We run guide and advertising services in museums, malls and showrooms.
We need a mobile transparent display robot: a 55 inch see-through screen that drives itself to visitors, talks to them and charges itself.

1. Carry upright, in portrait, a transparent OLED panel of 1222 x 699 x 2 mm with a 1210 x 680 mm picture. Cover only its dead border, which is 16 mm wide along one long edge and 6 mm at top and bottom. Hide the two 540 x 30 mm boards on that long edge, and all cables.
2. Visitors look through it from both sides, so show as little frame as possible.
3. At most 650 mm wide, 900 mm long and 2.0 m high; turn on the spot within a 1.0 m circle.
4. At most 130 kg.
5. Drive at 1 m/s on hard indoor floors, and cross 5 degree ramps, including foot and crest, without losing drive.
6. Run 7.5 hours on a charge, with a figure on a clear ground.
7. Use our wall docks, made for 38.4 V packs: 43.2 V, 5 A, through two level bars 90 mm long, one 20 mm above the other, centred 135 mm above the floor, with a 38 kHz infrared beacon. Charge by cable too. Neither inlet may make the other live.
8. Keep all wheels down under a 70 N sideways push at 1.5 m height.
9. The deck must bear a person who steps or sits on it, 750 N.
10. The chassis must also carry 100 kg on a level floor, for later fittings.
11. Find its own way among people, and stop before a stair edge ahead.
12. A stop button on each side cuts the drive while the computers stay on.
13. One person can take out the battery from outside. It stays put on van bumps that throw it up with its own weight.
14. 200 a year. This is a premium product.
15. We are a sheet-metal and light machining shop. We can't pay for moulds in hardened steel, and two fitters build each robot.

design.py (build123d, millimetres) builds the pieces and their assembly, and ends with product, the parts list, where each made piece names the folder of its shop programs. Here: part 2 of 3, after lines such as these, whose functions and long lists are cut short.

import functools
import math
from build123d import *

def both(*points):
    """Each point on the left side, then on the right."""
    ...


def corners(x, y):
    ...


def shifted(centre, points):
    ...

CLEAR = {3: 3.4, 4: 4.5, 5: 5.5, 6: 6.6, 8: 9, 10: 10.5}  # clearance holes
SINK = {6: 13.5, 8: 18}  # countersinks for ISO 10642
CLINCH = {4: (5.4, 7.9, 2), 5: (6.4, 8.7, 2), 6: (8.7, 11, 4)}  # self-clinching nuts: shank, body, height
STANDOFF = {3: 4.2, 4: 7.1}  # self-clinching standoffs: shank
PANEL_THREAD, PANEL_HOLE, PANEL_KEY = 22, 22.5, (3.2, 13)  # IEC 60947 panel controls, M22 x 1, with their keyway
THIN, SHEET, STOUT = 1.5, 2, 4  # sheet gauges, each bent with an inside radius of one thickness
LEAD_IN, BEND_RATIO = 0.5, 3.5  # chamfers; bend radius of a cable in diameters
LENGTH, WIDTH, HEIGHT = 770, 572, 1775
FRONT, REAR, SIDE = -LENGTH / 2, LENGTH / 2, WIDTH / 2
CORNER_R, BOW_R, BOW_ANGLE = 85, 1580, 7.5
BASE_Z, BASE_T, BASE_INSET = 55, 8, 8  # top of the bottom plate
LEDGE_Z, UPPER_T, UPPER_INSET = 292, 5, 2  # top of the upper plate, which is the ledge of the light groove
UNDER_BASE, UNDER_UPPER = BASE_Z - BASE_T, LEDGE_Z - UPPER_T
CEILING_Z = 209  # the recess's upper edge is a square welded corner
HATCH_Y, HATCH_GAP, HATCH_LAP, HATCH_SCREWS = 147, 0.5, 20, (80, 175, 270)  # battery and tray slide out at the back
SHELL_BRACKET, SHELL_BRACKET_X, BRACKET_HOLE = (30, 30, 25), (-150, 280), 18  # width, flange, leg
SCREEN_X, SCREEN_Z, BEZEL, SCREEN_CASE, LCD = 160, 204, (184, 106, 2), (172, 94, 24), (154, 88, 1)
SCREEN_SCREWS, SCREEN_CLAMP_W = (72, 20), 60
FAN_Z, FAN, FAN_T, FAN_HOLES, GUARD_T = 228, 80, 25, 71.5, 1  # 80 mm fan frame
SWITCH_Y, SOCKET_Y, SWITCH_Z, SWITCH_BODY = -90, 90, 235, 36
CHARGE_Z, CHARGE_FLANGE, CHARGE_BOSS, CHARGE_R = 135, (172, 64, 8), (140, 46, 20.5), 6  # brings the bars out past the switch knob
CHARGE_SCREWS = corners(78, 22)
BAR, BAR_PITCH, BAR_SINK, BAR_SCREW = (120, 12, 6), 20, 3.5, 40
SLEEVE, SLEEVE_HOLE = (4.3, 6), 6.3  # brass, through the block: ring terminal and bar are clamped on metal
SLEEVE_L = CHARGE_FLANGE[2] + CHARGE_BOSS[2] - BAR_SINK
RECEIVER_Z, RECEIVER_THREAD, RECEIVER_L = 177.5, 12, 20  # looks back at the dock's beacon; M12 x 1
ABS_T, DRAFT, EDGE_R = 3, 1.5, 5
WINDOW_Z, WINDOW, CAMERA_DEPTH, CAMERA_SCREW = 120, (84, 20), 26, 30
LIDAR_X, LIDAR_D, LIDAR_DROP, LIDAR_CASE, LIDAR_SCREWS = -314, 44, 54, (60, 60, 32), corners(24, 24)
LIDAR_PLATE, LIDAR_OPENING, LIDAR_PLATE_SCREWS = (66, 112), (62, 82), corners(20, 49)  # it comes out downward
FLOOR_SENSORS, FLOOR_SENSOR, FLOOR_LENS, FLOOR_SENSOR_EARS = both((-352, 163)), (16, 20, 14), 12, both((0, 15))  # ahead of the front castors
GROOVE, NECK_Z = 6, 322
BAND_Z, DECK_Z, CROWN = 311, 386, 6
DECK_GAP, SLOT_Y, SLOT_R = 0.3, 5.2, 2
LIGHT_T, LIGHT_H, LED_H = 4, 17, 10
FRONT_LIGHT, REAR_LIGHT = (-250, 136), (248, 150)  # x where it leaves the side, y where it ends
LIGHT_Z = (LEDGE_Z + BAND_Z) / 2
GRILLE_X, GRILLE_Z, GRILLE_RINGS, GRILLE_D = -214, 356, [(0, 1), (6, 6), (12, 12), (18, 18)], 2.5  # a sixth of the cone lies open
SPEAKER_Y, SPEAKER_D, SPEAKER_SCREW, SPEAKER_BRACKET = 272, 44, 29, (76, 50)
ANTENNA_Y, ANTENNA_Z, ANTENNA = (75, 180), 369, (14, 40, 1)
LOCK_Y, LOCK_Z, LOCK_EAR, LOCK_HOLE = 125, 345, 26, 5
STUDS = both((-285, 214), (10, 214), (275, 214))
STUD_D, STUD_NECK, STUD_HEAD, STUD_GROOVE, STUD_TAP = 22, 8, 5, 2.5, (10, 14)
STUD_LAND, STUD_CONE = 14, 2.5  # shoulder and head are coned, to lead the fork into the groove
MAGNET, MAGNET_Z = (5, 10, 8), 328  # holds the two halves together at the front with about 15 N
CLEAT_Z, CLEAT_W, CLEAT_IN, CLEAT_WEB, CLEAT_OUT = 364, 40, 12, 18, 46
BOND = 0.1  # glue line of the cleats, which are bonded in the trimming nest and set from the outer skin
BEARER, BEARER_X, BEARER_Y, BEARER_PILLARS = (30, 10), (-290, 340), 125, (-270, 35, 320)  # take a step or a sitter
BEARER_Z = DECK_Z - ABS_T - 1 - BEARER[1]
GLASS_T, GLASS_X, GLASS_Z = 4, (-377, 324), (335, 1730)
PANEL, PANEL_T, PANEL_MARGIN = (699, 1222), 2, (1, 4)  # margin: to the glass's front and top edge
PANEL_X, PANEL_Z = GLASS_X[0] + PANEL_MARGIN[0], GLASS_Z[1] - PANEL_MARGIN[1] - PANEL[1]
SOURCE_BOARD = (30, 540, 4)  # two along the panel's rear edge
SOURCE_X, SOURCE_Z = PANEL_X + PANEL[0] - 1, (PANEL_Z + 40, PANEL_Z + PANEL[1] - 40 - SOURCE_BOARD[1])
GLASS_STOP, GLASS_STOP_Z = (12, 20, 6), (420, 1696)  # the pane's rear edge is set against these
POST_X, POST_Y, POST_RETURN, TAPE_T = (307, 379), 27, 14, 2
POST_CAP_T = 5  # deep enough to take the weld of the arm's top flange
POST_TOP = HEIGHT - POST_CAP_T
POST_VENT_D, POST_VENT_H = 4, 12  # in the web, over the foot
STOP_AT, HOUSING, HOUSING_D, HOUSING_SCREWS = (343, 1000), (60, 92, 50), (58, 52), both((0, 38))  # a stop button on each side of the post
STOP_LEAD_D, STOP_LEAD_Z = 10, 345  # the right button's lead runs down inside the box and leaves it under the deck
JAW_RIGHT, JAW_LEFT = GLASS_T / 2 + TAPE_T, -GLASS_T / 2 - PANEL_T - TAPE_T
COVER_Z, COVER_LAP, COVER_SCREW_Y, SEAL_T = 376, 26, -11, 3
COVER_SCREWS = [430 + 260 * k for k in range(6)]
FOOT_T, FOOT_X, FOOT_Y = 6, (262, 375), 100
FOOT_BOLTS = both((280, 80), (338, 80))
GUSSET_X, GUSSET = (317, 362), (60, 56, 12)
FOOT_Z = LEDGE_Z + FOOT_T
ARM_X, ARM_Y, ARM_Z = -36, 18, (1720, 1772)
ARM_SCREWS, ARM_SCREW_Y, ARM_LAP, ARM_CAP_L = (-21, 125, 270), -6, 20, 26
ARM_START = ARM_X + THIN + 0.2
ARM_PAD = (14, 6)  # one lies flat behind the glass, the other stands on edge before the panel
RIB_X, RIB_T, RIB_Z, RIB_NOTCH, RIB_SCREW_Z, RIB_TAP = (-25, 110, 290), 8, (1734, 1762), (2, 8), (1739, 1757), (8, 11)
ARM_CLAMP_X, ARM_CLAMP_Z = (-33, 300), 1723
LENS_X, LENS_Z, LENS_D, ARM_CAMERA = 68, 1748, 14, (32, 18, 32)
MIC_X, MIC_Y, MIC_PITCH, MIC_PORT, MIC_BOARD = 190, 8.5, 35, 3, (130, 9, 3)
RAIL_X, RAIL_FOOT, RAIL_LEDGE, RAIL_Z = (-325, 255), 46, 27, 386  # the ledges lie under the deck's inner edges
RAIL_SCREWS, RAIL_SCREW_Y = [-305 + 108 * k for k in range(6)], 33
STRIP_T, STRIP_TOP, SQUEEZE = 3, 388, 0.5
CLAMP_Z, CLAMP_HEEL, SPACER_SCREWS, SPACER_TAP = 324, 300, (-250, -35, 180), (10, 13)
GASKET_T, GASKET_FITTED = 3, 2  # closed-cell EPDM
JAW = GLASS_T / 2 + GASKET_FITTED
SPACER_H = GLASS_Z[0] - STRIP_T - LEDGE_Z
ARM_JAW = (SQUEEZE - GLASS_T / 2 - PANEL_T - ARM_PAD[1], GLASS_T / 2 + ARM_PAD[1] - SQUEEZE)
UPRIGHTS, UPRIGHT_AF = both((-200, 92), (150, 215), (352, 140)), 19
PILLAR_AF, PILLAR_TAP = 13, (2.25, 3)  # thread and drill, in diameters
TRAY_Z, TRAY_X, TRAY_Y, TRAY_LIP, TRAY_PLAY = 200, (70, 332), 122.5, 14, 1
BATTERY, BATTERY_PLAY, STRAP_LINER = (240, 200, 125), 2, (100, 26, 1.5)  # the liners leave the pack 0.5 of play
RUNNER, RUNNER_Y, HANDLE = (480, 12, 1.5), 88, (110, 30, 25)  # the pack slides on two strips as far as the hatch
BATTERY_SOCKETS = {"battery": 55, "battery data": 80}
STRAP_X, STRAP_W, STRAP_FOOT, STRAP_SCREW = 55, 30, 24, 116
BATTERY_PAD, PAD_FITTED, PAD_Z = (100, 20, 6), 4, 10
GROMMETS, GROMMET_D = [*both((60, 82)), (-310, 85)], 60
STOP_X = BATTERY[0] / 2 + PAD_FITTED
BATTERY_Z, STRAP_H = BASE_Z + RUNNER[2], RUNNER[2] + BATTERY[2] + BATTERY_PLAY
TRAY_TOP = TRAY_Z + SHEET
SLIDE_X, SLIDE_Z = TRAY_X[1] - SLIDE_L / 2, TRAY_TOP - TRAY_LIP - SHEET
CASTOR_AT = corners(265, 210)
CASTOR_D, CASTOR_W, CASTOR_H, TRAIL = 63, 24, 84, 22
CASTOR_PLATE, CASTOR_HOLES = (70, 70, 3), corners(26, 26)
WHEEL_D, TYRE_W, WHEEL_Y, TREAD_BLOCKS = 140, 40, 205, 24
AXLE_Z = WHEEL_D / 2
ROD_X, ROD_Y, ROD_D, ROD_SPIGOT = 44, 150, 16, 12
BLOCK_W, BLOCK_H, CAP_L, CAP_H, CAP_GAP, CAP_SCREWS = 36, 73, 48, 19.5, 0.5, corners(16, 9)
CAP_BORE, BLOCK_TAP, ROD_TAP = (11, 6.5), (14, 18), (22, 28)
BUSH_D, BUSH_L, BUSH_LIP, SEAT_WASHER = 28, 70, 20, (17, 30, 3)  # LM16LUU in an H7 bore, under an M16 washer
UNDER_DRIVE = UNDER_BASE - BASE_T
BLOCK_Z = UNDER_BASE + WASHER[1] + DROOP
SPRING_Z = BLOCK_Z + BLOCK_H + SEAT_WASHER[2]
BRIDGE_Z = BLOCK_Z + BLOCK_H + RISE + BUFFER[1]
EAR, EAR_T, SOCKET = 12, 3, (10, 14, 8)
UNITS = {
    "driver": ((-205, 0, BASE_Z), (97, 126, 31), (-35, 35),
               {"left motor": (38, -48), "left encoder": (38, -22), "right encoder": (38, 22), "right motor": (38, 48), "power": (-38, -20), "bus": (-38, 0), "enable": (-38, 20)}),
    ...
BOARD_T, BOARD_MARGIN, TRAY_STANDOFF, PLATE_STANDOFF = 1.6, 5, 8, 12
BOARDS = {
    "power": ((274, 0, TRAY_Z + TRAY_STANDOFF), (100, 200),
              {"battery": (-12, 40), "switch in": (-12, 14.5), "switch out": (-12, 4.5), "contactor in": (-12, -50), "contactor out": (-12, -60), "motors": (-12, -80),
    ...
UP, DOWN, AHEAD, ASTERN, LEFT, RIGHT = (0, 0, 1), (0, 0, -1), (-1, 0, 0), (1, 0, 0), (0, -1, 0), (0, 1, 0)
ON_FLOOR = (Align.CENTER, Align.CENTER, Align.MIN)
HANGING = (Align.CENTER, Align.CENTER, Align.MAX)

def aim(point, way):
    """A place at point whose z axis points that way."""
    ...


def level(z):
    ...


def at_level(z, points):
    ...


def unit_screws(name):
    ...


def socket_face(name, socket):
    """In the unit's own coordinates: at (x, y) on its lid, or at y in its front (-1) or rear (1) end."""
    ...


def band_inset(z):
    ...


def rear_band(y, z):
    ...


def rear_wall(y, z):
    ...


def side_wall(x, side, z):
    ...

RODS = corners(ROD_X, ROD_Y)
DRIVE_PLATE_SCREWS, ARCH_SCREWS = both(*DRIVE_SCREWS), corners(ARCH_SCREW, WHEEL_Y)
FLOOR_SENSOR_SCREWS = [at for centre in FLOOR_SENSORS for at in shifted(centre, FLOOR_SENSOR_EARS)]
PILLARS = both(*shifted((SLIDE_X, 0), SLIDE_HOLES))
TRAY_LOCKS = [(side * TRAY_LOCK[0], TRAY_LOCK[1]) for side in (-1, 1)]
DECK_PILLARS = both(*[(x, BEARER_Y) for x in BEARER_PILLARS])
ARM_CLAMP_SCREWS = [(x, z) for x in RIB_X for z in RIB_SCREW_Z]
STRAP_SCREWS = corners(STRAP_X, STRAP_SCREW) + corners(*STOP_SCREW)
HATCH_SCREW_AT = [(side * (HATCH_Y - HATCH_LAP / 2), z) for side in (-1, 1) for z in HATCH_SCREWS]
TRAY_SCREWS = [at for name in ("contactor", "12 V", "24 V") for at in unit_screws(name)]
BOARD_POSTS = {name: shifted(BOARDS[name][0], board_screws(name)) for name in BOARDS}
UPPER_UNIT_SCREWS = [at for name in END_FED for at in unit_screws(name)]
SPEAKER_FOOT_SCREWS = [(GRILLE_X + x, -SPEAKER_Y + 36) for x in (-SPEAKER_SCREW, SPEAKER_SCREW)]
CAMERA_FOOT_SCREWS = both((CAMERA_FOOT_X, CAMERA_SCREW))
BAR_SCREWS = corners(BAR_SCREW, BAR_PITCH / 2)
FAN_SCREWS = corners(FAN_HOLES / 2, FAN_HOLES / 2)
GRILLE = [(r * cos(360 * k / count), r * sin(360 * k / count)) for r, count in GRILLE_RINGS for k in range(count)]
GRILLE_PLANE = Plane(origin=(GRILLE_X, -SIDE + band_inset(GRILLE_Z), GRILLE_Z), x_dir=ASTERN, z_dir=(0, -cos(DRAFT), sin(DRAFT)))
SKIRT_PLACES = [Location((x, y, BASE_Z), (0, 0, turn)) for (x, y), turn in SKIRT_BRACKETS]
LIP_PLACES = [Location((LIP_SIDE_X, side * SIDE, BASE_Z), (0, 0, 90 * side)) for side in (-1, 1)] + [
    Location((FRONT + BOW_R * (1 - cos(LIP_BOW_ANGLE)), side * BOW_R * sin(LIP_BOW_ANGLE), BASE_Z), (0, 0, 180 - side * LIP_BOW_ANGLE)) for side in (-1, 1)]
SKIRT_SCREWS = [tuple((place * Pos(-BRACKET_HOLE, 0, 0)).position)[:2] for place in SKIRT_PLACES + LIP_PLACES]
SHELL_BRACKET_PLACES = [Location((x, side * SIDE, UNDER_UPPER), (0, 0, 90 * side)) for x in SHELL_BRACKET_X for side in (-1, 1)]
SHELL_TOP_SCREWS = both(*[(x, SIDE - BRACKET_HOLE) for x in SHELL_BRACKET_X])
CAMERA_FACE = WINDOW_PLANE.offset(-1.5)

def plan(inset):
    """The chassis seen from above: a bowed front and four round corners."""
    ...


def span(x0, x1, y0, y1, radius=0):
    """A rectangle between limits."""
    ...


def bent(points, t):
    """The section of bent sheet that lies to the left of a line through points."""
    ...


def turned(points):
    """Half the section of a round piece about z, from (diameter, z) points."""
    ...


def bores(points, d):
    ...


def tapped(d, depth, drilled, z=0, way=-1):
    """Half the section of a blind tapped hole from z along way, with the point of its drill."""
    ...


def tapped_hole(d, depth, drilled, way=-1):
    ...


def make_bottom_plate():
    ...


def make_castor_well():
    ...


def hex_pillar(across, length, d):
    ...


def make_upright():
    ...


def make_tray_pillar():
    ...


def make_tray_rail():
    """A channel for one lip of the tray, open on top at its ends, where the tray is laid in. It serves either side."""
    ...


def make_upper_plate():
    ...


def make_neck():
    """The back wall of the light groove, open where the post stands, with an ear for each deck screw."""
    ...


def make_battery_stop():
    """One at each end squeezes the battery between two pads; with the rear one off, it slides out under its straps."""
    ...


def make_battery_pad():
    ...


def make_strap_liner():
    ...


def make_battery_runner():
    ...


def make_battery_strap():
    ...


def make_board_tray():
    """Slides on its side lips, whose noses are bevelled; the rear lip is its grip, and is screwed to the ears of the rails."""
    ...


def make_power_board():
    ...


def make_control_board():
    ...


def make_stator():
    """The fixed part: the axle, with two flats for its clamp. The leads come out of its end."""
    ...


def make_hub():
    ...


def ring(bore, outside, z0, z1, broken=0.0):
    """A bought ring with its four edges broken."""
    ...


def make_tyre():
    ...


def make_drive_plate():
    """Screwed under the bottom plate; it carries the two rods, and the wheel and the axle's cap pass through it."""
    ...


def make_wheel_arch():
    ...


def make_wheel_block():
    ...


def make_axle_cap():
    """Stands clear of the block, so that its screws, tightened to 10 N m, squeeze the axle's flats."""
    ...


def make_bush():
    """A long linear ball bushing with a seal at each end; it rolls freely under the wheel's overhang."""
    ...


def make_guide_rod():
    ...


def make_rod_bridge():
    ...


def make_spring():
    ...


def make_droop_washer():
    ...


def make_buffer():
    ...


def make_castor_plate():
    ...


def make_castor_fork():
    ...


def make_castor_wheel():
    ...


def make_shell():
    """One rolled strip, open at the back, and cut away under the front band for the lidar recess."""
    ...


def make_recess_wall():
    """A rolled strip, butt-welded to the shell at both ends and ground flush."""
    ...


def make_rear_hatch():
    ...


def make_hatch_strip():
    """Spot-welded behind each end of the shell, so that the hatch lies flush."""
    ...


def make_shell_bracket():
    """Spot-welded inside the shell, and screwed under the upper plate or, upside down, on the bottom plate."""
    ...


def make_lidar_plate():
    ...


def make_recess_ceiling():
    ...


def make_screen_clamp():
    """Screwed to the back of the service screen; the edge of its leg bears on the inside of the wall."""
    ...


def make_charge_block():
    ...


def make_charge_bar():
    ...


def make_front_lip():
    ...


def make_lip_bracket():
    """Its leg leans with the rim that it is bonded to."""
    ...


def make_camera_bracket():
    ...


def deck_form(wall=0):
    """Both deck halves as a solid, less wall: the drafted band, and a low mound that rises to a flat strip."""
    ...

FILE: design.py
def deck_half(side):
    with BuildPart() as deck:
        add(deck_form())
        add(deck_form(ABS_T), mode=Mode.SUBTRACT)
        extrude(level(BAND_Z) * span(-LENGTH, LENGTH, side * DECK_GAP, side * WIDTH), DECK_Z, mode=Mode.INTERSECT)
        with BuildSketch(level(DECK_Z - ABS_T - 1)):
            add(span(GLASS_X[0] - 1, POST_X[1], -SLOT_Y, SLOT_Y, SLOT_R))
            add(span(POST_X[0] - 0.6, POST_X[1] + 0.6, -POST_Y - 0.6, POST_Y + 0.6, SLOT_R))
        extrude(amount=CROWN + 2 * ABS_T, mode=Mode.SUBTRACT)
        with Locations(rear_wall(side * LOCK_Y, LOCK_Z)):
            Hole(LOCK_HOLE / 2, 2 * ABS_T)
    return deck.part


def make_left_deck():
    with BuildPart() as deck:
        add(deck_half(-1))
        extrude(GRILLE_PLANE * bores(GRILLE, GRILLE_D), 2 * ABS_T, both=True, mode=Mode.SUBTRACT)
    return deck.part


def make_right_deck():
    return deck_half(1)


def make_deck_stud():
    c, seat = LEAD_IN, CLEAT_Z - LEDGE_Z
    neck, top = seat + STUD_GROOVE, seat + STUD_GROOVE + STUD_HEAD
    with BuildPart() as stud:
        revolve(turned([(0, 0), (STUD_D, 0), (STUD_D, seat - STUD_CONE), (STUD_LAND, seat), (STUD_NECK, seat), (STUD_NECK, neck),
                        (STUD_LAND, neck), (STUD_D, neck + STUD_CONE), (STUD_D, top - c), (STUD_D - 2 * c, top), (0, top)]), Axis.Z)
        revolve(tapped(5, *STUD_TAP, 0, 1), Axis.Z, mode=Mode.SUBTRACT)
    return stud.part


def make_deck_cleat():
    """Bonded under the deck; its fork slides into the groove of a stud as the half is pushed in from the side."""
    top, gap = DECK_Z - ABS_T - BOND - CLEAT_Z - SHEET, STUD_NECK / 2 + 0.5
    with BuildPart() as cleat:
        extrude(Plane.YZ * bent([(-CLEAT_IN, 0), (CLEAT_WEB, 0), (CLEAT_WEB, top), (CLEAT_OUT, top)], SHEET), CLEAT_W / 2, both=True)
        with BuildSketch():
            Circle(gap)
            Polygon((gap, 0), (-gap, 0), (-gap, 4 - CLEAT_IN), (-gap - 4, -CLEAT_IN), (gap + 4, -CLEAT_IN), (gap, 4 - CLEAT_IN), align=None)
        extrude(amount=SHEET, mode=Mode.SUBTRACT)
    return cleat.part


def make_deck_pillar():
    return hex_pillar(PILLAR_AF, BEARER_Z - LEDGE_Z, 6)


def make_deck_bearer():
    """Runs just under the middle of a deck half, which comes down on it when it is loaded."""
    width, height = BEARER
    with BuildPart() as bearer:
        extrude(span(*BEARER_X, -width / 2, width / 2), height)
        with Locations(*[(x, 0, height) for x in BEARER_PILLARS]):
            CounterSinkHole(CLEAR[6] / 2, SINK[6] / 2, counter_sink_angle=90)
    return bearer.part


def corner_strip(ends, outer, inner, height):
    """A strip that wraps a corner on the right side; turned upside down it fits on the left."""
    x, y = ends
    way = math.copysign(1, x)
    lean = y / BOW_R * (way < 0)
    with BuildPart() as strip:
        with BuildSketch():
            add(plan(outer))
            add(plan(inner), mode=Mode.SUBTRACT)
            reach = LENGTH / 2 - abs(x)
            with BuildSketch(mode=Mode.INTERSECT):
                with BuildLine():
                    Polyline((x, WIDTH), (x, y - lean * reach), (way * LENGTH, y + lean * LENGTH / 2), (way * LENGTH, WIDTH), close=True)
                make_face()
        extrude(amount=height / 2, both=True)
    return strip.part


def make_front_light():
    return corner_strip(FRONT_LIGHT, 0, LIGHT_T, LIGHT_H)


def make_rear_light():
    return corner_strip(REAR_LIGHT, 0, LIGHT_T, LIGHT_H)


def make_speaker_bracket():
    width, foot = SPEAKER_BRACKET
    top = GRILLE_Z + SPEAKER_D / 2 + 3
    with BuildPart() as bracket:
        extrude(Plane.YZ.offset(GRILLE_X) * bent([(-SPEAKER_Y, top), (-SPEAKER_Y, LEDGE_Z), (foot - SPEAKER_Y, LEDGE_Z)], SHEET), width / 2, both=True)
        with BuildSketch(Plane.XZ.offset(SPEAKER_Y)):
            add(bores([(GRILLE_X, GRILLE_Z)], SPEAKER_D - 4))
            add(bores([(GRILLE_X - SPEAKER_SCREW, GRILLE_Z), (GRILLE_X + SPEAKER_SCREW, GRILLE_Z)], CLINCH[4][0]))
        extrude(amount=-SHEET, mode=Mode.SUBTRACT)
        extrude(level(LEDGE_Z) * bores(SPEAKER_FOOT_SCREWS, CLEAR[4]), SHEET, mode=Mode.SUBTRACT)
    return bracket.part


# ======== Post, arm and glass clamp
def make_post():
    """The right side and back of the post; the glass is taped to its returned front edge."""
    x0, x1 = POST_X
    with BuildPart() as post:
        section = bent([(x1, 2 * THIN - POST_Y), (x1, POST_Y), (x0, POST_Y), (x0, JAW_RIGHT), (x0 + POST_RETURN, JAW_RIGHT)], SHEET)
        extrude(level(FOOT_Z) * section, POST_TOP - FOOT_Z)
        extrude(Plane.YZ.offset(x1) * bores([(COVER_SCREW_Y, z) for z in COVER_SCREWS], CLEAR[4]), -SHEET, mode=Mode.SUBTRACT)
        extrude(Plane.XZ.offset(-POST_Y) * bores(shifted(STOP_AT, HOUSING_SCREWS), CLINCH[4][0]), SHEET, mode=Mode.SUBTRACT)
        extrude(Plane.XZ.offset(-POST_Y) * bores([STOP_AT, (STOP_AT[0], STOP_LEAD_Z)], STOP_LEAD_D), SHEET, mode=Mode.SUBTRACT)
    return post.part


def make_post_web():
    """Welded along both edges, it closes the right half of the post to a box that resists twisting; the hole vents the box."""
    width = POST_X[1] - SHEET - POST_X[0] - POST_RETURN
    with BuildPart() as web:
        add(flat_strip(width, POST_TOP - FOOT_Z, SHEET))
        with Locations((width / 2, POST_VENT_H, SHEET)):
            Hole(POST_VENT_D / 2)
    return web.part


def make_post_cover():
    x0, x1 = POST_X[0], POST_X[1] - SHEET
    with BuildPart() as cover:
        section = bent([(x0 + POST_RETURN, JAW_LEFT), (x0, JAW_LEFT), (x0, -POST_Y), (x1, -POST_Y), (x1, COVER_LAP - POST_Y)], THIN)
        extrude(level(COVER_Z) * section, POST_TOP - 0.5 - COVER_Z)
        extrude(Plane.YZ.offset(x1) * bores([(COVER_SCREW_Y, z) for z in COVER_SCREWS], CLINCH[4][0]), -THIN, mode=Mode.SUBTRACT)
        extrude(Plane.XZ.offset(POST_Y) * bores(shifted(STOP_AT, HOUSING_SCREWS), CLINCH[4][0]), -THIN, mode=Mode.SUBTRACT)
        extrude(Plane.XZ.offset(POST_Y) * bores([STOP_AT], STOP_LEAD_D), -THIN, mode=Mode.SUBTRACT)
    return cover.part


def make_stop_housing():
    """Stands on the side of the post, which is too shallow for the contacts; z is 0 on the face that carries the button."""
    (width, length, height), (foot, face) = HOUSING, HOUSING_D
    with BuildPart() as housing:
        with BuildSketch(level(-height)):
            RectangleRounded(width, length, 8)
            add(bores(HOUSING_SCREWS, CLEAR[4]), mode=Mode.SUBTRACT)
        extrude(amount=ABS_T)
        revolve(turned([(0, -height), (foot, -height), (face, -2), (face - 4, 0), (0, 0)]), Axis.Z)
        revolve(turned([(0, -height), (foot - 2 * ABS_T, -height), (face - 2 * ABS_T, -ABS_T), (0, -ABS_T)]), Axis.Z, mode=Mode.SUBTRACT)
        Hole(PANEL_HOLE / 2)
    return housing.part


def make_post_cap():
    with BuildPart() as cap:
        extrude(span(*POST_X, -POST_Y, POST_Y, 2 * SHEET), POST_CAP_T)
    return cap.part


def make_post_foot():
    with BuildPart() as foot:
        with BuildSketch(level(LEDGE_Z)):
            add(span(*FOOT_X, -FOOT_Y, FOOT_Y, 8))
            add(span(POST_X[0], REAR - GROOVE, -POST_Y, POST_Y))
            add(bores(FOOT_BOLTS, CLEAR[8]), mode=Mode.SUBTRACT)
        extrude(amount=FOOT_T)
    return foot.part


def make_gusset():
    width, height, land = GUSSET
    with BuildPart() as gusset:
        with BuildSketch(Plane.YZ):
            Polygon((5, 0), (width, 0), (width, land), (land, height), (0, height), (0, 5), align=None)
        extrude(amount=STOUT / 2, both=True)
    return gusset.part


def make_arm():
    z0, z1 = ARM_Z
    with BuildPart() as arm:
        section = bent([(ARM_JAW[1], z0), (ARM_Y, z0), (ARM_Y, z1), (2 * THIN - ARM_Y, z1)], SHEET)
        extrude(Plane.YZ.offset(ARM_START) * section, POST_X[0] - ARM_START)
        extrude(level(z1) * span(ARM_X, ARM_START + 2, -2 * ARM_Y, 2 * ARM_Y), -2 * SHEET, mode=Mode.SUBTRACT)  # clears the bend of the cap
        extrude(Plane.XZ.offset(-ARM_Y) * bores([(LENS_X, LENS_Z)], LENS_D + 0.4), SHEET, mode=Mode.SUBTRACT)
        with BuildSketch(level(z1)):
            add(bores([(x, ARM_SCREW_Y) for x in ARM_SCREWS], CLEAR[4]))
            with Locations((MIC_X, MIC_Y)):
                with GridLocations(MIC_PITCH, 0, 4, 1):
                    Circle(MIC_PORT / 2)
        extrude(amount=-SHEET, mode=Mode.SUBTRACT)
    return arm.part


def make_arm_rib():
    """Welded to the arm's web and top flange, it reaches over the pane and holds the clamp; the leads lie in its notch."""
    (low, high), (root, notch), left, web, top = RIB_Z, RIB_NOTCH, ARM_JAW[0], ARM_Y - SHEET, ARM_Z[1] - SHEET
    step = ARM_LAP - ARM_Y + 1
    with BuildPart() as rib:
        with BuildSketch(Plane.YZ):
            Polygon((left, low), (web, low), (web, top - 3), (web - 3, top), (step, top), (step, high), (left, high), align=None)
            add(span(left - notch, root, LENS_Z - notch / 2, LENS_Z + notch / 2, 3), mode=Mode.SUBTRACT)
        extrude(amount=RIB_T / 2, both=True)
        with Locations(*[aim((0, left, z), LEFT) for z in RIB_SCREW_Z]):
            add(tapped_hole(4, *RIB_TAP), mode=Mode.SUBTRACT)
    return rib.part


def make_arm_clamp():
    """Screwed hard against the ribs, which set how far the two pads are squeezed; the cover bears no load."""
    with BuildPart() as clamp:
        with BuildSketch():
            add(span(*ARM_CLAMP_X, ARM_CLAMP_Z, RIB_Z[1], 3))
            add(bores(ARM_CLAMP_SCREWS, CLEAR[4]), mode=Mode.SUBTRACT)
        extrude(amount=STOUT)
    return clamp.part


def make_arm_cover():
    z0, z1 = ARM_Z[0], ARM_Z[1] - SHEET
    with BuildPart() as cover:
        section = bent([(ARM_LAP - ARM_Y, z1), (-ARM_Y, z1), (-ARM_Y, z0), (ARM_JAW[0] - 0.3, z0)], THIN)
        extrude(Plane.YZ.offset(ARM_START) * section, POST_X[0] - 0.3 - ARM_START)
        extrude(level(z1) * bores([(x, ARM_SCREW_Y) for x in ARM_SCREWS], CLINCH[4][0]), -THIN, mode=Mode.SUBTRACT)
    return cover.part


def make_arm_cap():
    x, z0, z1 = ARM_X, ARM_Z[0], ARM_Z[1] + THIN
    with BuildPart() as cap:
        extrude(Plane.XZ * bent([(ARM_X + ARM_CAP_L, z1), (x, z1), (x, z0)], THIN), ARM_Y, both=True)
        extrude(Plane.YZ.offset(x) * span(*ARM_JAW, z0 - 5, GLASS_Z[1] + 5, 1), THIN, mode=Mode.SUBTRACT)
        extrude(level(z1) * bores([(ARM_SCREWS[0], ARM_SCREW_Y)], CLEAR[4]), -THIN, mode=Mode.SUBTRACT)
    return cap.part


def flat_strip(length, width, thickness):
    with BuildPart() as strip:
        Box(length, width, thickness, align=(Align.MIN, Align.MIN, Align.MIN))
    return strip.part


def make_glazing_tape():
    return flat_strip(POST_RETURN - 2, GLASS_Z[1] - COVER_Z - 14, TAPE_T)


def make_cover_seal():
    return flat_strip(POST_RETURN - 2, GLASS_Z[1] - COVER_Z - 14, SEAL_T)


def make_arm_pad():
    return flat_strip(ARM_CLAMP_X[1] - ARM_CLAMP_X[0], *ARM_PAD)


def make_glass_strip():
    return flat_strip(POST_X[0] - GLASS_X[0] - 1, STRIP_TOP - GLASS_Z[0], GASKET_T)


def make_setting_strip():
    return flat_strip(RAIL_X[1] - RAIL_X[0], 2 * JAW - 1, STRIP_T)


def make_glass_stop():
    return flat_strip(*GLASS_STOP)


def make_glass_rail():
    with BuildPart() as rail:
        section = bent([(RAIL_LEDGE, RAIL_Z), (JAW, RAIL_Z), (JAW, LEDGE_Z), (RAIL_FOOT, LEDGE_Z)], STOUT)
        extrude(Plane.YZ.offset(RAIL_X[0]) * section, RAIL_X[1] - RAIL_X[0])
        extrude(Plane.XZ.offset(-JAW) * bores([(x, CLAMP_Z) for x in RAIL_SCREWS], CLINCH[5][0]), -STOUT, mode=Mode.SUBTRACT)
        extrude(level(LEDGE_Z) * bores([(x, RAIL_SCREW_Y) for x in RAIL_SCREWS], CLEAR[5]), STOUT, mode=Mode.SUBTRACT)
    return rail.part


def make_glass_spacer():
    """Stands screwed on the upper plate. It carries the glass, and sets how far the clamp bar squeezes the foam strips."""
    with BuildPart() as spacer:
        with BuildSketch(Plane.XZ):
            add(span(*RAIL_X, 0, SPACER_H))
            add(bores([(x, CLAMP_Z - LEDGE_Z) for x in RAIL_SCREWS], CLEAR[5]), mode=Mode.SUBTRACT)
        extrude(amount=JAW, both=True)
        with Locations(*[(x, 0) for x in SPACER_SCREWS]):
            add(tapped_hole(4, *SPACER_TAP, way=1), mode=Mode.SUBTRACT)
    return spacer.part


def make_clamp_bar():
    with BuildPart() as bar:
        section = bent([(-JAW, CLAMP_HEEL), (-JAW, RAIL_Z), (-RAIL_LEDGE, RAIL_Z)], STOUT)
        extrude(Plane.YZ.offset(RAIL_X[0]) * section, RAIL_X[1] - RAIL_X[0])
        extrude(Plane.XZ.offset(JAW) * bores([(x, CLAMP_Z) for x in RAIL_SCREWS], CLEAR[5]), STOUT, mode=Mode.SUBTRACT)
    return bar.part


# ======== Bought units
def make_cover_glass():
    with BuildPart() as glass:
        extrude(Plane.XZ * span(*GLASS_X, *GLASS_Z, 3), GLASS_T / 2, both=True)
        chamfer(glass.edges().filter_by(Axis.Y, reverse=True), LEAD_IN)
    return glass.part


def make_oled_panel():
    """The panel with its touch film, and the two source boards that the post hides."""
    width, height, thick = SOURCE_BOARD
    with BuildPart() as panel:
        with BuildSketch(Plane.XZ.offset(GLASS_T / 2)):
            add(span(PANEL_X, PANEL_X + PANEL[0], PANEL_Z, PANEL_Z + PANEL[1]))
        extrude(amount=PANEL_T)
        with BuildSketch(Plane.XZ.offset(GLASS_T / 2)):
            for z in SOURCE_Z:
                add(span(SOURCE_X, SOURCE_X + width, z, z + height))
        extrude(amount=thick)
    return panel.part


def make_battery():
    """The rear face has the power socket, the data socket and a webbing handle."""
    rear, (width, reach, height) = BATTERY[0] / 2, HANDLE
    with BuildPart() as battery:
        Box(*BATTERY, align=ON_FLOOR)
        fillet(battery.edges(), 6)
        with Locations(*[(rear, y, BATTERY[2] - 25) for y in BATTERY_SOCKETS.values()]):
            Box(2 * SOCKET[2], 24, 14)
        with BuildSketch(level(BATTERY[2] / 2)):
            add(span(rear - reach, rear + reach, -width / 2, width / 2, 15))
            add(span(rear - reach, rear + reach - 2, 2 - width / 2, width / 2 - 2, 13), mode=Mode.SUBTRACT)
        extrude(amount=height / 2, both=True)
    return battery.part


def cased_unit(name):
    """A finned case with screw ears and keyed sockets."""
    place, (length, width, height), _, sockets = UNITS[name]
    with BuildPart() as unit:
        with BuildSketch():
            RectangleRounded(length, width + 2 * EAR, 4)
            add(bores(shifted((-place[0], -place[1]), unit_screws(name)), CLEAR[4]), mode=Mode.SUBTRACT)
        extrude(amount=EAR_T)
        Box(length, width, height, align=ON_FLOOR)
        fillet(unit.faces().sort_by(Axis.Z)[-1].edges().filter_by(Axis.X), 2)
        if name != "contactor":
            with Locations((0, 0, height)):
                with GridLocations(8, 0, int((length - 40) / 8), 1):
                    Box(4, width, 8, align=HANGING, mode=Mode.SUBTRACT)
        with BuildSketch(*[socket_face(name, socket) for socket in sockets]):
            Rectangle(*SOCKET[:2])
            with Locations((SOCKET[0] / 2, 0)):
                Rectangle(3, 3)
        extrude(amount=SOCKET[2])
    return unit.part


def make_lidar():
    """Hangs head down through the ceiling of the recess."""
    with BuildPart() as lidar:
        Cylinder(LIDAR_D / 2, LIDAR_DROP, align=HANGING)
        fillet(lidar.edges().sort_by(Axis.Z)[0], 5)
        with BuildSketch():
            RectangleRounded(*LIDAR_CASE[:2], 5)
        extrude(amount=LIDAR_CASE[2])
        extrude(bores(LIDAR_SCREWS, 4), 9, mode=Mode.SUBTRACT)
        with Locations((0, LIDAR_CASE[1] / 2, LIDAR_CASE[2] - 12)):
            Box(SOCKET[1], 2 * SOCKET[2], SOCKET[0])
    return lidar.part


def make_depth_camera():
    with BuildPart() as camera:
        with BuildSketch():
            SlotOverall(*WINDOW)
        extrude(amount=-CAMERA_DEPTH)
        chamfer(camera.faces().sort_by(Axis.Z)[-1].edges(), LEAD_IN)
        extrude(bores([(-CAMERA_SCREW, 0), (8, 0), (CAMERA_SCREW, 0)], 9), -1, mode=Mode.SUBTRACT)
        extrude(level(-CAMERA_DEPTH) * bores([(-CAMERA_SCREW, 0), (CAMERA_SCREW, 0)], 4), 8, mode=Mode.SUBTRACT)
        with Locations((WINDOW[0] / 2, 0, 7 - CAMERA_DEPTH)):
            Box(2 * SOCKET[2], 8, 10)
    return camera.part


def make_floor_sensor():
    """Looks down through the bottom plate."""
    length, width, _ = FLOOR_SENSOR
    with BuildPart() as sensor:
        with BuildSketch():
            RectangleRounded(length, 2 * width, 4)
            add(bores(FLOOR_SENSOR_EARS, CLEAR[4]), mode=Mode.SUBTRACT)
        extrude(amount=SHEET)
        Box(*FLOOR_SENSOR, align=ON_FLOOR)
        Cylinder(FLOOR_LENS / 2, BASE_T - 1, align=HANGING)
        with Locations((0, 0, FLOOR_SENSOR[2])):
            Box(8, 10, 2, align=ON_FLOOR)
    return sensor.part


def make_dock_receiver():
    d = RECEIVER_THREAD
    with BuildPart() as receiver:
        revolve(turned([(0, -RECEIVER_L), (d - 1, -RECEIVER_L), (d, 0.5 - RECEIVER_L), (d, 0), (d + 4, 0), (d + 4, 1.5), (d - 2, 2.5), (0, 2.5)]), Axis.Z)
    return receiver.part


def make_service_screen():
    with BuildPart() as screen:
        with BuildSketch():
            RectangleRounded(*BEZEL[:2], 6)
        extrude(amount=BEZEL[2])
        with BuildSketch():
            RectangleRounded(*SCREEN_CASE[:2], 3)
        extrude(amount=-SCREEN_CASE[2])
        with Locations((0, 0, BEZEL[2])):
            Box(*LCD, align=HANGING, mode=Mode.SUBTRACT)
        extrude(level(-SCREEN_CASE[2]) * bores(corners(*SCREEN_SCREWS), 4), 9, mode=Mode.SUBTRACT)
        with Locations((-45, 30, -SCREEN_CASE[2])):
            Box(SOCKET[1], SOCKET[0], 4, align=HANGING)
    return screen.part


def make_service_lcd():
    with BuildPart() as lcd:
        with Locations((0, 0, BEZEL[2])):
            Box(*LCD, align=HANGING)
    return lcd.part


def make_stop_button():
    with BuildPart() as button:
        revolve(turned([(0, -16), (PANEL_THREAD - 2, -16), (PANEL_THREAD, -15), (PANEL_THREAD, 0), (28, 0), (28, 4), (18, 4), (18, 10),
                        (30, 10), (30, 17), (22, 21), (0, 22)]), Axis.Z)
    return button.part


def make_stop_contacts():
    with BuildPart() as block:
        with BuildSketch():
            RectangleRounded(32, 32, 4)
        extrude(amount=-40)
        Hole(PANEL_THREAD / 2, 15)
        with Locations((0, 0, -40)):
            Box(SOCKET[1], SOCKET[0], 4, align=HANGING)
    return block.part


def make_main_switch():
    with BuildPart() as switch:
        Box(40, 40, SWITCH_BODY, align=HANGING)
        Cylinder(PANEL_THREAD / 2, 8, align=ON_FLOOR)
        Box(5, 19, 20, align=ON_FLOOR)
        Box(PANEL_KEY[0] - 0.3, PANEL_KEY[1] - 0.3, THIN - 0.2, align=(Align.CENTER, Align.MIN, Align.MIN))
        with Locations((0, -10, -SWITCH_BODY), (0, 10, -SWITCH_BODY)):
            Box(SOCKET[1], SOCKET[0], 4, align=HANGING)
    return switch.part


def make_charge_socket():
    with BuildPart() as socket:
        revolve(turned([(0, -24), (20, -24), (20, -3), (28, -3), (28, 0), (PANEL_THREAD, 0), (PANEL_THREAD, 9), (16, 9), (16, -4), (0, -4)]), Axis.Z)
        extrude(level(-4) * bores([(-3.5, 0), (3.5, 0)], 3), 9)
    return socket.part


def make_fan():
    with BuildPart() as fan:
        with BuildSketch():
            RectangleRounded(FAN, FAN, 4)
            Circle(FAN / 2 - 2, mode=Mode.SUBTRACT)
            add(bores(FAN_SCREWS, CLEAR[4]), mode=Mode.SUBTRACT)
            Circle(16)
        extrude(amount=-FAN_T)
        with BuildSketch():
            with PolarLocations(27, 4, start_angle=45):
                Rectangle(24, 3)
        extrude(amount=-3)
        with Locations((0, 0, -FAN_T / 2 - 1)):
            with PolarLocations(25, 7):
                Box(22, 18, 1.5, rotation=(40, 0, 0))
    return fan.part


def make_fan_guard():
    with BuildPart() as guard:
        with BuildSketch():
            RectangleRounded(FAN, FAN, 4)
            for radius in range(FAN // 2 - 2, 10, -6):
                Circle(radius, mode=Mode.SUBTRACT)
                Circle(radius - 4.5)
            with PolarLocations(0, 2, start_angle=45, angular_range=180):
                Rectangle(FAN, 2)
            add(bores(FAN_SCREWS, CLEAR[4]), mode=Mode.SUBTRACT)
        extrude(amount=-GUARD_T)
    return guard.part


def make_deck_magnet():
    with BuildPart() as magnet:
        Box(*MAGNET, align=(Align.MIN, Align.CENTER, Align.CENTER))
    return magnet.part


def make_speaker():
    with BuildPart() as speaker:
        with BuildSketch():
            Circle(SPEAKER_D / 2)
            SlotCenterToCenter(2 * SPEAKER_SCREW, 12)
            add(bores([(-SPEAKER_SCREW, 0), (SPEAKER_SCREW, 0)], CLEAR[4]), mode=Mode.SUBTRACT)
        extrude(amount=-2)
        revolve(turned([(0, -2), (42, -2), (28, -14), (32, -14), (32, -26), (0, -26)]), Axis.Z)
        revolve(turned([(0, 0), (38, 0), (14, -8), (0, -6)]), Axis.Z, mode=Mode.SUBTRACT)
    return speaker.part


def make_antenna():
    """A flat strip, stuck inside the deck's rear band; z is 0 on the outside of the band and x points up it."""
    with BuildPart() as antenna:
        with Locations((0, 0, -ABS_T)):
            Box(*ANTENNA, align=HANGING)
    return antenna.part


def make_arm_camera():
    with BuildPart() as camera:
        Box(*ARM_CAMERA, align=(Align.CENTER, Align.MAX, Align.CENTER))
        extrude(Plane.XZ * bores([(0, 0)], LENS_D), -SHEET)
    return camera.part


def make_microphone_array():
    with BuildPart() as array:
        Box(*MIC_BOARD, align=HANGING)
        with Locations((MIC_BOARD[0] / 2 - 8, -4, -MIC_BOARD[2] + 1)):
            Box(16, 17, 14, align=HANGING)
    return array.part


def make_grommet():
    bore, lip = GROMMET_D - 6, GROMMET_D + 6
    with BuildPart() as grommet:
        revolve(turned([(bore, 2), (lip, 2), (lip, 0), (GROMMET_D, 0), (GROMMET_D, -UPPER_T), (lip - 4, -UPPER_T), (GROMMET_D - 2, -UPPER_T - 3), (bore, -UPPER_T - 3)]), Axis.Z)
    return grommet.part


# ======== Standard parts
def socket_screw(head, d, length, key, top):
    """head: (diameter, z) points from the shank to the top face."""
    with BuildPart() as screw:
        revolve(turned([(0, -length), (0.78 * d, -length), (d, 0.11 * d - length), *head, (0, top)]), Axis.Z)
        with BuildSketch(level(top)):
            RegularPolygon(key / 2, 6, major_radius=False)
        extrude(amount=-0.55 * (top - head[0][1]), mode=Mode.SUBTRACT)
    return screw.part


@functools.cache
def make_cap_screw(d, length):
    head, key = {5: (8.5, 4), 6: (10, 5), 8: (13, 6)}[d]  # ISO 4762
    return socket_screw([(d, 0), (head, 0), (head, 0.9 * d), (0.9 * head, d)], d, length, key, d)


@functools.cache
def make_button_screw(d, length):
    head, key = {3: (5.7, 2), 4: (7.6, 2.5), 5: (9.5, 3), 6: (10.5, 4), 8: (14, 5)}[d]  # ISO 7380
    top = 0.55 * d
    return socket_screw([(d, 0), (head, 0), (head, 0.15 * top), (0.9 * head, 0.4 * top), (1.2 * key, top)], d, length, key, top)


def make_countersunk_screw(d, length):
    return socket_screw([(d, -0.62 * d), (2.24 * d, 0)], d, length, {6: 4, 8: 5}[d], 0)  # ISO 10642


def make_nut(d, across, height, collar=0.0):
    with BuildPart() as nut:
        with BuildSketch():
            RegularPolygon(across / 2, 6, major_radius=False)
        extrude(amount=height)
        if collar:
            Cylinder(0.46 * across, height + collar, align=ON_FLOOR)
        Hole(d / 2)
    return nut.part


@functools.cache
def make_clinch_nut(d):
    shank, body, height = CLINCH[d]
    with BuildPart() as nut:
        revolve(turned([(d, -0.9), (shank, -0.9), (shank, 0), (body, 0), (body, height), (d, height)]), Axis.Z)
    return nut.part


def placed(places, piece):
    return [place * piece for place in places]


def set_in(points, way, piece):
    """A copy at each point, with its head or body that way."""
    return [aim(at, way) * piece for at in points]


if __name__ == "__main__":
    sides = [Rot(0, 0, 180), Rot(0, 0, 0)]
    motors = [side * Location((0, WHEEL_Y, AXLE_Z), (-90, 0, 0)) for side in sides]
    blocks = [side * Pos(0, ROD_Y, BLOCK_Z) for side in sides]
    castors = [Pos(x, y, 0) for x, y in CASTOR_AT]
    castor_bolts = [at for centre in CASTOR_AT for at in shifted(centre, CASTOR_HOLES)]
    stops = [side_wall(STOP_AT[0], side, STOP_AT[1]).offset(POST_Y + HOUSING[2] - SIDE).location for side in (-1, 1)]
    screen = side_wall(SCREEN_X, -1, SCREEN_Z).location
    charge = rear_wall(0, CHARGE_Z).location
    fan = rear_wall(0, FAN_Z).location
    controls = [rear_wall(y, SWITCH_Z).location for y in (SWITCH_Y, SOCKET_Y)]

    lights = [Location((0, 0, LIGHT_Z), (180, 0, 0)), Pos(0, 0, LIGHT_Z)]
    antennas = [rear_band(side * y, ANTENNA_Z).location for side in (-1, 1) for y in ANTENNA_Y]
    speaker = side_wall(GRILLE_X, -1, GRILLE_Z).offset(SPEAKER_Y - SHEET - SIDE).location
    speaker_ears = [speaker * Pos(x, 0, 0) for x in (-SPEAKER_SCREW, SPEAKER_SCREW)]
    upright_pane = Rot(90, 0, 0)
    flip = Rot(180, 0, 0)
    m4x8, m5x10, m5x12, m6x12 = (make_button_screw(*size) for size in ((4, 8), (5, 10), (5, 12), (6, 12)))
    straps = [Location((x, 0, BASE_Z), (0, 0, 90)) for x in (-STRAP_X, STRAP_X)]
    liners = [Pos(0, 0, STRAP_H) * flip] + [Location((side * (BATTERY[1] / 2 + BATTERY_PLAY), 0, BATTERY[2] / 2), (0, -90 * side, 0)) for side in (-1, 1)]
    lidar = Pos(LIDAR_X, 0, CEILING_Z)
    band_front = Pos(FRONT + ABS_T + band_inset(MAGNET_Z) + 0.05, 0, MAGNET_Z) * Rot(0, DRAFT, 0)
    shell_bracket_places = SHELL_BRACKET_PLACES + [place * flip for place in SKIRT_PLACES]
    receiver = rear_wall(0, RECEIVER_Z).location
    bush_seats = [block * Pos(x, 0, BLOCK_H) for block in blocks for x in (-ROD_X, ROD_X)]

    assembly = Compound(children=[
        Location() * make_bottom_plate(),  # Bottom plate-1
        *placed([c * Pos(0, 0, BASE_Z) for c in castors], make_castor_well()),  # Castor well
        *set_in(at_level(CASTOR_H + STOUT, castor_bolts), UP, make_clinch_nut(6)),  # Well nut
        *placed(castors, make_castor_plate()),  # Castor plate
        *placed(castors, make_castor_fork()),  # Castor fork
        *placed([c * aim((TRAIL, 0, CASTOR_D / 2), RIGHT) for c in castors], make_castor_wheel()),  # Castor wheel
        *set_in(at_level(CASTOR_H - CASTOR_PLATE[2], castor_bolts), DOWN, m6x12),  # Castor screw
        *placed(sides, make_drive_plate()),  # Drive plate
        *set_in(at_level(UNDER_DRIVE + 0.04, DRIVE_PLATE_SCREWS), DOWN, make_countersunk_screw(8, 16)),  # Drive plate screw
        *placed([Pos(x, y, UNDER_BASE) for x, y in RODS], make_guide_rod()),  # Guide rod
        *set_in(at_level(UNDER_DRIVE, RODS), DOWN, ring(8.4, 16, 0, 1.6)),  # Rod washer
        *set_in(at_level(UNDER_DRIVE - 1.6, RODS), DOWN, make_button_screw(8, 20)),  # Rod screw
        *placed([Pos(x, y, UNDER_BASE) for x, y in RODS], make_droop_washer()),  # Droop washer
        *placed(blocks, make_wheel_block()),  # Wheel block
        *placed(bush_seats, make_bush()),  # Bush
        *placed(bush_seats, ring(*SEAT_WASHER[:2], 0, SEAT_WASHER[2])),  # Seat washer
        *placed([block * Pos(0, 0, -CAP_GAP) for block in blocks], make_axle_cap()),  # Axle cap
        *placed([block * Pos(x, y, CAP_BORE[1] - CAP_GAP - CAP_H) * flip for block in blocks for x, y in CAP_SCREWS], make_cap_screw(6, 25)),  # Axle cap screw
        *placed(motors, make_stator()),  # Stator
        *placed(motors, make_hub()),  # Hub
        *placed(motors, make_tyre()),  # Tyre
        *placed([Pos(x, y, SPRING_Z) for x, y in RODS], make_spring()),  # Spring
        *placed([side * Pos(0, ROD_Y, BRIDGE_Z) for side in sides], make_rod_bridge()),  # Rod bridge
        *placed([side * Pos(0, ROD_Y, BRIDGE_Z) for side in sides], make_buffer()),  # Buffer
        *set_in(at_level(BRIDGE_Z + BASE_T, both((0, ROD_Y))), UP, make_nut(8, 13, 6.8, 2.4)),  # Buffer nut
        *set_in(at_level(BRIDGE_Z + BASE_T, RODS), UP, make_nut(10, 16, 8.4, 3)),  # Rod nut
        *placed([side * Pos(0, WHEEL_Y, BASE_Z) for side in sides], make_wheel_arch()),  # Wheel arch
        *set_in(at_level(BASE_Z + THIN, ARCH_SCREWS), UP, m4x8),  # Arch screw
        *placed([Pos(x, y, BASE_Z) for x, y in UPRIGHTS], make_upright()),  # Upright
        *set_in(at_level(UNDER_BASE + 0.04, UPRIGHTS), DOWN, make_countersunk_screw(8, 20)),  # Upright foot screw
        *placed([Pos(x, y, BASE_Z) for x, y in PILLARS], make_tray_pillar()),  # Tray pillar
        *set_in(at_level(UNDER_BASE, PILLARS), DOWN, make_button_screw(6, 20)),  # Pillar screw
        *placed([Pos(SLIDE_X, 0, 0) * side for side in sides], make_tray_rail()),  # Tray rail
        *set_in([(TRAY_X[1] - SHEET, y, z) for y, z in TRAY_LOCKS], AHEAD, make_clinch_nut(4)),  # Tray rail nut
        *set_in(at_level(SLIDE_Z + SHEET, PILLARS), UP, m6x12),  # Tray rail screw
        *placed([Pos(-BATTERY[0] / 2, side * RUNNER_Y - RUNNER[1] / 2, BASE_Z) for side in (-1, 1)], make_battery_runner()),  # Battery runner
        Pos(0, 0, BATTERY_Z) * make_battery(),  # Battery-1
        *placed(straps, make_battery_strap()),  # Battery strap
        *placed([strap * liner for strap in straps for liner in liners], make_strap_liner()),  # Strap liner
        *placed([side * Pos(0, 0, BASE_Z) for side in sides], make_battery_stop()),  # Battery stop
        *placed([side * Plane.YZ.location * Pos(-BATTERY_PAD[0] / 2, BASE_Z + PAD_Z, STOP_X - BATTERY_PAD[2]) for side in sides], make_battery_pad()),  # Battery pad
        *set_in(at_level(BASE_Z + SHEET, STRAP_SCREWS), UP, make_button_screw(6, 10)),  # Strap screw
        Pos(UNITS["driver"][0]) * cased_unit("driver"),  # Wheel driver-1
        *set_in(at_level(BASE_Z + EAR_T, unit_screws("driver")), UP, m4x8),  # Driver screw
        Location() * make_camera_bracket(),  # Camera bracket-1
        CAMERA_FACE.location * make_depth_camera(),  # Depth camera-1
        *placed([CAMERA_FACE.location * Pos(x, 0, -CAMERA_DEPTH - SHEET) * flip for x in (-CAMERA_SCREW, CAMERA_SCREW)], m4x8),  # Camera screw
        *set_in(at_level(BASE_Z + SHEET, CAMERA_FOOT_SCREWS), UP, m4x8),  # Camera bracket screw
        *placed([Pos(x, y, BASE_Z) for x, y in FLOOR_SENSORS], make_floor_sensor()),  # Floor sensor
        *set_in(at_level(BASE_Z + SHEET, FLOOR_SENSOR_SCREWS), UP, m4x8),  # Floor sensor screw
        Location() * make_board_tray(),  # Board tray-1
        *set_in(at_level(TRAY_Z, TRAY_SCREWS), DOWN, make_clinch_nut(4)),  # Tray nut
        *set_in(at_level(TRAY_Z, BOARD_POSTS["power"]), UP, ring(3, STANDOFF[3], 0, TRAY_STANDOFF)),  # Board standoff
        Pos(UNITS["contactor"][0]) * cased_unit("contactor"),  # Contactor-1
        Pos(UNITS["12 V"][0]) * cased_unit("12 V"),  # Logic converter-1
        Pos(UNITS["24 V"][0]) * cased_unit("24 V"),  # Display converter-1
        *set_in(at_level(TRAY_TOP + EAR_T, TRAY_SCREWS), UP, m4x8),  # Tray unit screw
        Pos(BOARDS["power"][0]) * make_power_board(),  # Power board-1
        *set_in([at for name in BOARDS for at in at_level(BOARDS[name][0][2] + BOARD_T, BOARD_POSTS[name])], UP, make_button_screw(3, 6)),  # Board screw
        *set_in([(TRAY_X[1] + SHEET, y, z) for y, z in TRAY_LOCKS], ASTERN, m4x8),  # Tray screw
        Location() * make_front_lip(),  # Front lip-1
        *placed(LIP_PLACES, make_lip_bracket()),  # Lip bracket
        Location() * make_shell(),  # Shell-1
        Location() * make_recess_wall(),  # Recess wall-1
        Location() * make_recess_ceiling(),  # Recess ceiling-1
        *set_in(at_level(BASE_Z + THIN, SKIRT_SCREWS[len(SKIRT_PLACES):]), UP, make_clinch_nut(5)),  # Skirt nut
        *set_in(at_level(UNDER_BASE, SKIRT_SCREWS), DOWN, m5x12),  # Skirt screw
        *placed(shell_bracket_places, make_shell_bracket()),  # Shell bracket
        *placed([place * Pos(-BRACKET_HOLE, 0, -SHEET) * flip for place in shell_bracket_places], make_clinch_nut(5)),  # Shell bracket nut
        *set_in(at_level(LEDGE_Z, SHELL_TOP_SCREWS), UP, m5x10),  # Shell top screw
        *placed([Plane(origin=(REAR - 1.5 * THIN, side * HATCH_Y, 0), x_dir=(0, side, 0), z_dir=(side, 0, 0)).location for side in (-1, 1)], make_hatch_strip()),  # Hatch strip
        *set_in([(REAR - 2 * THIN, y, z) for y, z in HATCH_SCREW_AT], AHEAD, make_clinch_nut(4)),  # Hatch nut
        Location() * make_rear_hatch(),  # Rear hatch-1
        *set_in([(REAR, y, z) for y, z in HATCH_SCREW_AT], ASTERN, m4x8),  # Hatch screw
        lidar * make_lidar(),  # Lidar-1
        lidar * make_lidar_plate(),  # Lidar plate-1
        *placed([lidar * Pos(x, y, -THIN) * flip for x, y in LIDAR_SCREWS], m4x8),  # Lidar screw
        *placed([lidar * Pos(x, y, THIN) for x, y in LIDAR_PLATE_SCREWS], make_clinch_nut(4)),  # Ceiling nut
        *placed([lidar * Pos(x, y, -THIN) * flip for x, y in LIDAR_PLATE_SCREWS], m4x8),  # Lidar plate screw
        *placed(stops, make_stop_housing()),  # Stop housing
        *placed(stops, make_stop_button()),  # Stop button
        *placed([stop * Pos(0, 0, -ABS_T) for stop in stops], make_stop_contacts()),  # Stop switch
        *placed([stop * Pos(x, y, -HOUSING[2] - wall) * flip for stop, wall in zip(stops, (THIN, SHEET)) for x, y in HOUSING_SCREWS], make_clinch_nut(4)),  # Housing nut
        *placed([stop * Pos(x, y, ABS_T - HOUSING[2]) for stop in stops for x, y in HOUSING_SCREWS], m4x8),  # Housing screw
        screen * make_service_screen(),  # Service screen-1
        screen * make_service_lcd(),  # Service screen glass-1
        *placed([screen * turn for turn in sides], make_screen_clamp()),  # Screen clamp
        *placed([screen * Pos(x, y, -SCREEN_CASE[2] - THIN) * flip for x, y in corners(*SCREEN_SCREWS)], m4x8),  # Screen screw
        receiver * make_dock_receiver(),  # Dock receiver-1
        receiver * Pos(0, 0, -THIN) * flip * make_nut(RECEIVER_THREAD, 16, 3),  # Receiver nut-1
        charge * Pos(0, 0, -THIN) * make_charge_block(),  # Charge block-1
        *placed([charge * Pos(x, y, CHARGE_BOSS[2] - BAR_SINK - THIN) for x, y in both((0, BAR_PITCH / 2))], make_charge_bar()),  # Charge bar
        *placed([charge * Pos(x, y, -THIN - CHARGE_FLANGE[2]) for x, y in BAR_SCREWS], ring(*SLEEVE, 0, SLEEVE_L)),  # Terminal sleeve
        *placed([charge * Pos(x, y, -THIN - CHARGE_FLANGE[2]) * flip for x, y in BAR_SCREWS], make_button_screw(4, 30)),  # Terminal screw
        *placed([charge * Pos(x, y, 0) for x, y in CHARGE_SCREWS], make_button_screw(4, 10)),  # Charge block screw
        fan * Pos(0, 0, -THIN) * make_fan(),  # Fan-1
        fan * Pos(0, 0, -THIN - FAN_T) * make_fan_guard(),  # Fan guard-1
        *placed([fan * Pos(x, y, 0) for x, y in FAN_SCREWS], make_button_screw(4, 35)),  # Fan screw
        *placed([fan * Pos(x, y, -THIN - FAN_T - GUARD_T) * flip for x, y in FAN_SCREWS], make_nut(4, 7, 3.2, 1.8)),  # Fan nut
        controls[0] * Pos(0, 0, -THIN) * make_main_switch(),  # Main switch-1
        controls[1] * Pos(0, 0, -THIN) * make_charge_socket(),  # Charge socket-1
        *placed(controls, make_nut(PANEL_THREAD, 27, 4)),  # Panel nut
        Location() * make_upper_plate(),  # Upper plate-1
        Location() * make_neck(),  # Neck-1
        *set_in([(REAR - GROOVE - SHEET, y, LOCK_Z) for y in (-LOCK_Y, LOCK_Y)], ASTERN, ring(4, STANDOFF[4], 0, 4)),  # Deck standoff
        *placed([Pos(x, y, LEDGE_Z) for x, y in GROMMETS], make_grommet()),  # Grommet
        *placed([Pos(x, y, LEDGE_Z) for x, y in STUDS], make_deck_stud()),  # Deck stud
        *set_in(at_level(UNDER_UPPER, STUDS), DOWN, m5x12),  # Stud screw
        *placed([Pos(x, y, LEDGE_Z) for x, y in DECK_PILLARS], make_deck_pillar()),  # Deck pillar
        *set_in(at_level(UNDER_UPPER, DECK_PILLARS), DOWN, make_button_screw(6, 16)),  # Deck pillar screw
        *placed([Pos(0, side * BEARER_Y, BEARER_Z) for side in (-1, 1)], make_deck_bearer()),  # Deck bearer
        *set_in(at_level(BEARER_Z + BEARER[1] - 0.03, DECK_PILLARS), UP, make_countersunk_screw(6, 20)),  # Bearer screw
        *set_in(at_level(UNDER_UPPER, BOARD_POSTS["control"]), UP, ring(3, STANDOFF[3], 0, PLATE_STANDOFF)),  # Plate standoff
        Pos(BOARDS["control"][0]) * make_control_board(),  # Control board-1
        *placed(lights, corner_strip(FRONT_LIGHT, LIGHT_T, GROOVE, LED_H)),  # Front LED strip
        *placed(lights, corner_strip(REAR_LIGHT, LIGHT_T, GROOVE, LED_H)),  # Rear LED strip
        *placed(lights, make_front_light()),  # Front light
        *placed(lights, make_rear_light()),  # Rear light
        *set_in(at_level(LEDGE_Z, UPRIGHTS), UP, make_cap_screw(8, 20)),  # Upright screw
        Location() * make_post_foot(),  # Post foot-1
        Location() * make_post(),  # Post-1
        *placed([Pos(x, POST_Y, FOOT_Z) for x in GUSSET_X], make_gusset()),  # Gusset
        Pos(POST_X[0] + POST_RETURN, JAW_RIGHT + SHEET, FOOT_Z) * upright_pane * make_post_web(),  # Post web-1
        Pos(0, 0, POST_TOP) * make_post_cap(),  # Post cap-1
        Location() * make_arm(),  # Arm-1
        *placed([Pos(x, 0, 0) for x in RIB_X], make_arm_rib()),  # Arm rib
        *set_in(at_level(FOOT_Z, FOOT_BOLTS), UP, make_cap_screw(8, 25)),  # Foot bolt
        *set_in(at_level(UNDER_UPPER, FOOT_BOLTS), DOWN, make_nut(8, 13, 6.8, 2.4)),  # Foot nut
        Pos(LENS_X, ARM_Y - SHEET, LENS_Z) * make_arm_camera(),  # Arm camera-1
        Pos(MIC_X, MIC_Y, ARM_Z[1] - SHEET) * make_microphone_array(),  # Microphone array-1
        Location() * make_glass_rail(),  # Glass rail-1
        *set_in([(x, JAW + STOUT, CLAMP_Z) for x in RAIL_SCREWS], RIGHT, make_clinch_nut(5)),  # Rail nut
        *set_in([(x, RAIL_SCREW_Y, LEDGE_Z + STOUT) for x in RAIL_SCREWS], UP, m5x10),  # Rail screw
        Pos(0, 0, LEDGE_Z) * make_glass_spacer(),  # Glass spacer-1
        *set_in([(x, 0, UNDER_UPPER) for x in SPACER_SCREWS], DOWN, make_button_screw(4, 12)),  # Spacer screw
        Pos(RAIL_X[0], 0.5 - JAW, GLASS_Z[0] - STRIP_T) * make_setting_strip(),  # Setting strip-1
        *placed([Pos(GLASS_X[0], y, GLASS_Z[0]) * upright_pane for y in (GASKET_T - JAW, JAW)], make_glass_strip()),  # Glass strip
        Pos(POST_X[0] + 2, JAW_RIGHT, COVER_Z + 14) * upright_pane * make_glazing_tape(),  # Glazing tape-1
        *placed([Pos(GLASS_X[1], JAW_RIGHT, z) * upright_pane for z in GLASS_STOP_Z], make_glass_stop()),  # Glass stop
        Location() * make_cover_glass(),  # Cover glass-1
        Location() * make_oled_panel(),  # OLED panel-1
        Location() * make_clamp_bar(),  # Clamp bar-1
        *set_in([(x, -JAW - STOUT, CLAMP_Z) for x in RAIL_SCREWS], LEFT, make_cap_screw(5, 20)),  # Clamp screw
        Location() * make_post_cover(),  # Post cover-1
        Pos(POST_X[0] + 2, JAW_LEFT + SEAL_T, COVER_Z + 14) * upright_pane * make_cover_seal(),  # Cover seal-1
        *set_in([(POST_X[1] - SHEET - THIN, COVER_SCREW_Y, z) for z in COVER_SCREWS], AHEAD, make_clinch_nut(4)),  # Post cover nut
        *set_in([(POST_X[1], COVER_SCREW_Y, z) for z in COVER_SCREWS], ASTERN, m4x8),  # Post cover screw
        *placed([Pos(ARM_CLAMP_X[0], ARM_JAW[0] + ARM_PAD[1], ARM_Z[0]) * upright_pane, Pos(ARM_CLAMP_X[0], GLASS_T / 2 - SQUEEZE, ARM_Z[0] + SHEET)], make_arm_pad()),  # Arm pad
        Pos(0, ARM_JAW[0], 0) * upright_pane * make_arm_clamp(),  # Arm clamp-1
        *set_in([(x, ARM_JAW[0] - STOUT, z) for x, z in ARM_CLAMP_SCREWS], LEFT, make_button_screw(4, 10)),  # Arm clamp screw
        Location() * make_arm_cover(),  # Arm cover-1
        *set_in([(x, ARM_SCREW_Y, ARM_Z[1] - SHEET - THIN) for x in ARM_SCREWS], DOWN, make_clinch_nut(4)),  # Arm cover nut
        Location() * make_arm_cap(),  # Arm cap-1
        *set_in([(x, ARM_SCREW_Y, ARM_Z[1] + THIN * (x == ARM_SCREWS[0])) for x in ARM_SCREWS], UP, m4x8),  # Arm screw
        Pos(UNITS["navigator"][0]) * cased_unit("navigator"),  # Navigation computer-1
        Pos(UNITS["player"][0]) * cased_unit("player"),  # Content computer-1
        Pos(UNITS["scaler"][0]) * cased_unit("scaler"),  # Display controller-1
        *set_in(at_level(LEDGE_Z + EAR_T, UPPER_UNIT_SCREWS), UP, m4x8),  # Upper unit screw
        Location() * make_speaker_bracket(),  # Speaker bracket-1
        *placed([ear * Pos(0, 0, SHEET) for ear in speaker_ears], make_clinch_nut(4)),  # Speaker nut
        speaker * make_speaker(),  # Speaker-1
        *placed([ear * Pos(0, 0, -2) * flip for ear in speaker_ears], m4x8),  # Speaker screw
        *set_in(at_level(LEDGE_Z + SHEET, SPEAKER_FOOT_SCREWS), UP, m4x8),  # Speaker bracket screw
        Location() * make_left_deck(),  # Left deck-1
        Location() * make_right_deck(),  # Right deck-1
        *placed([Location((x, y, CLEAT_Z), (0, 0, 180 * (y < 0))) for x, y in STUDS], make_deck_cleat()),  # Deck cleat
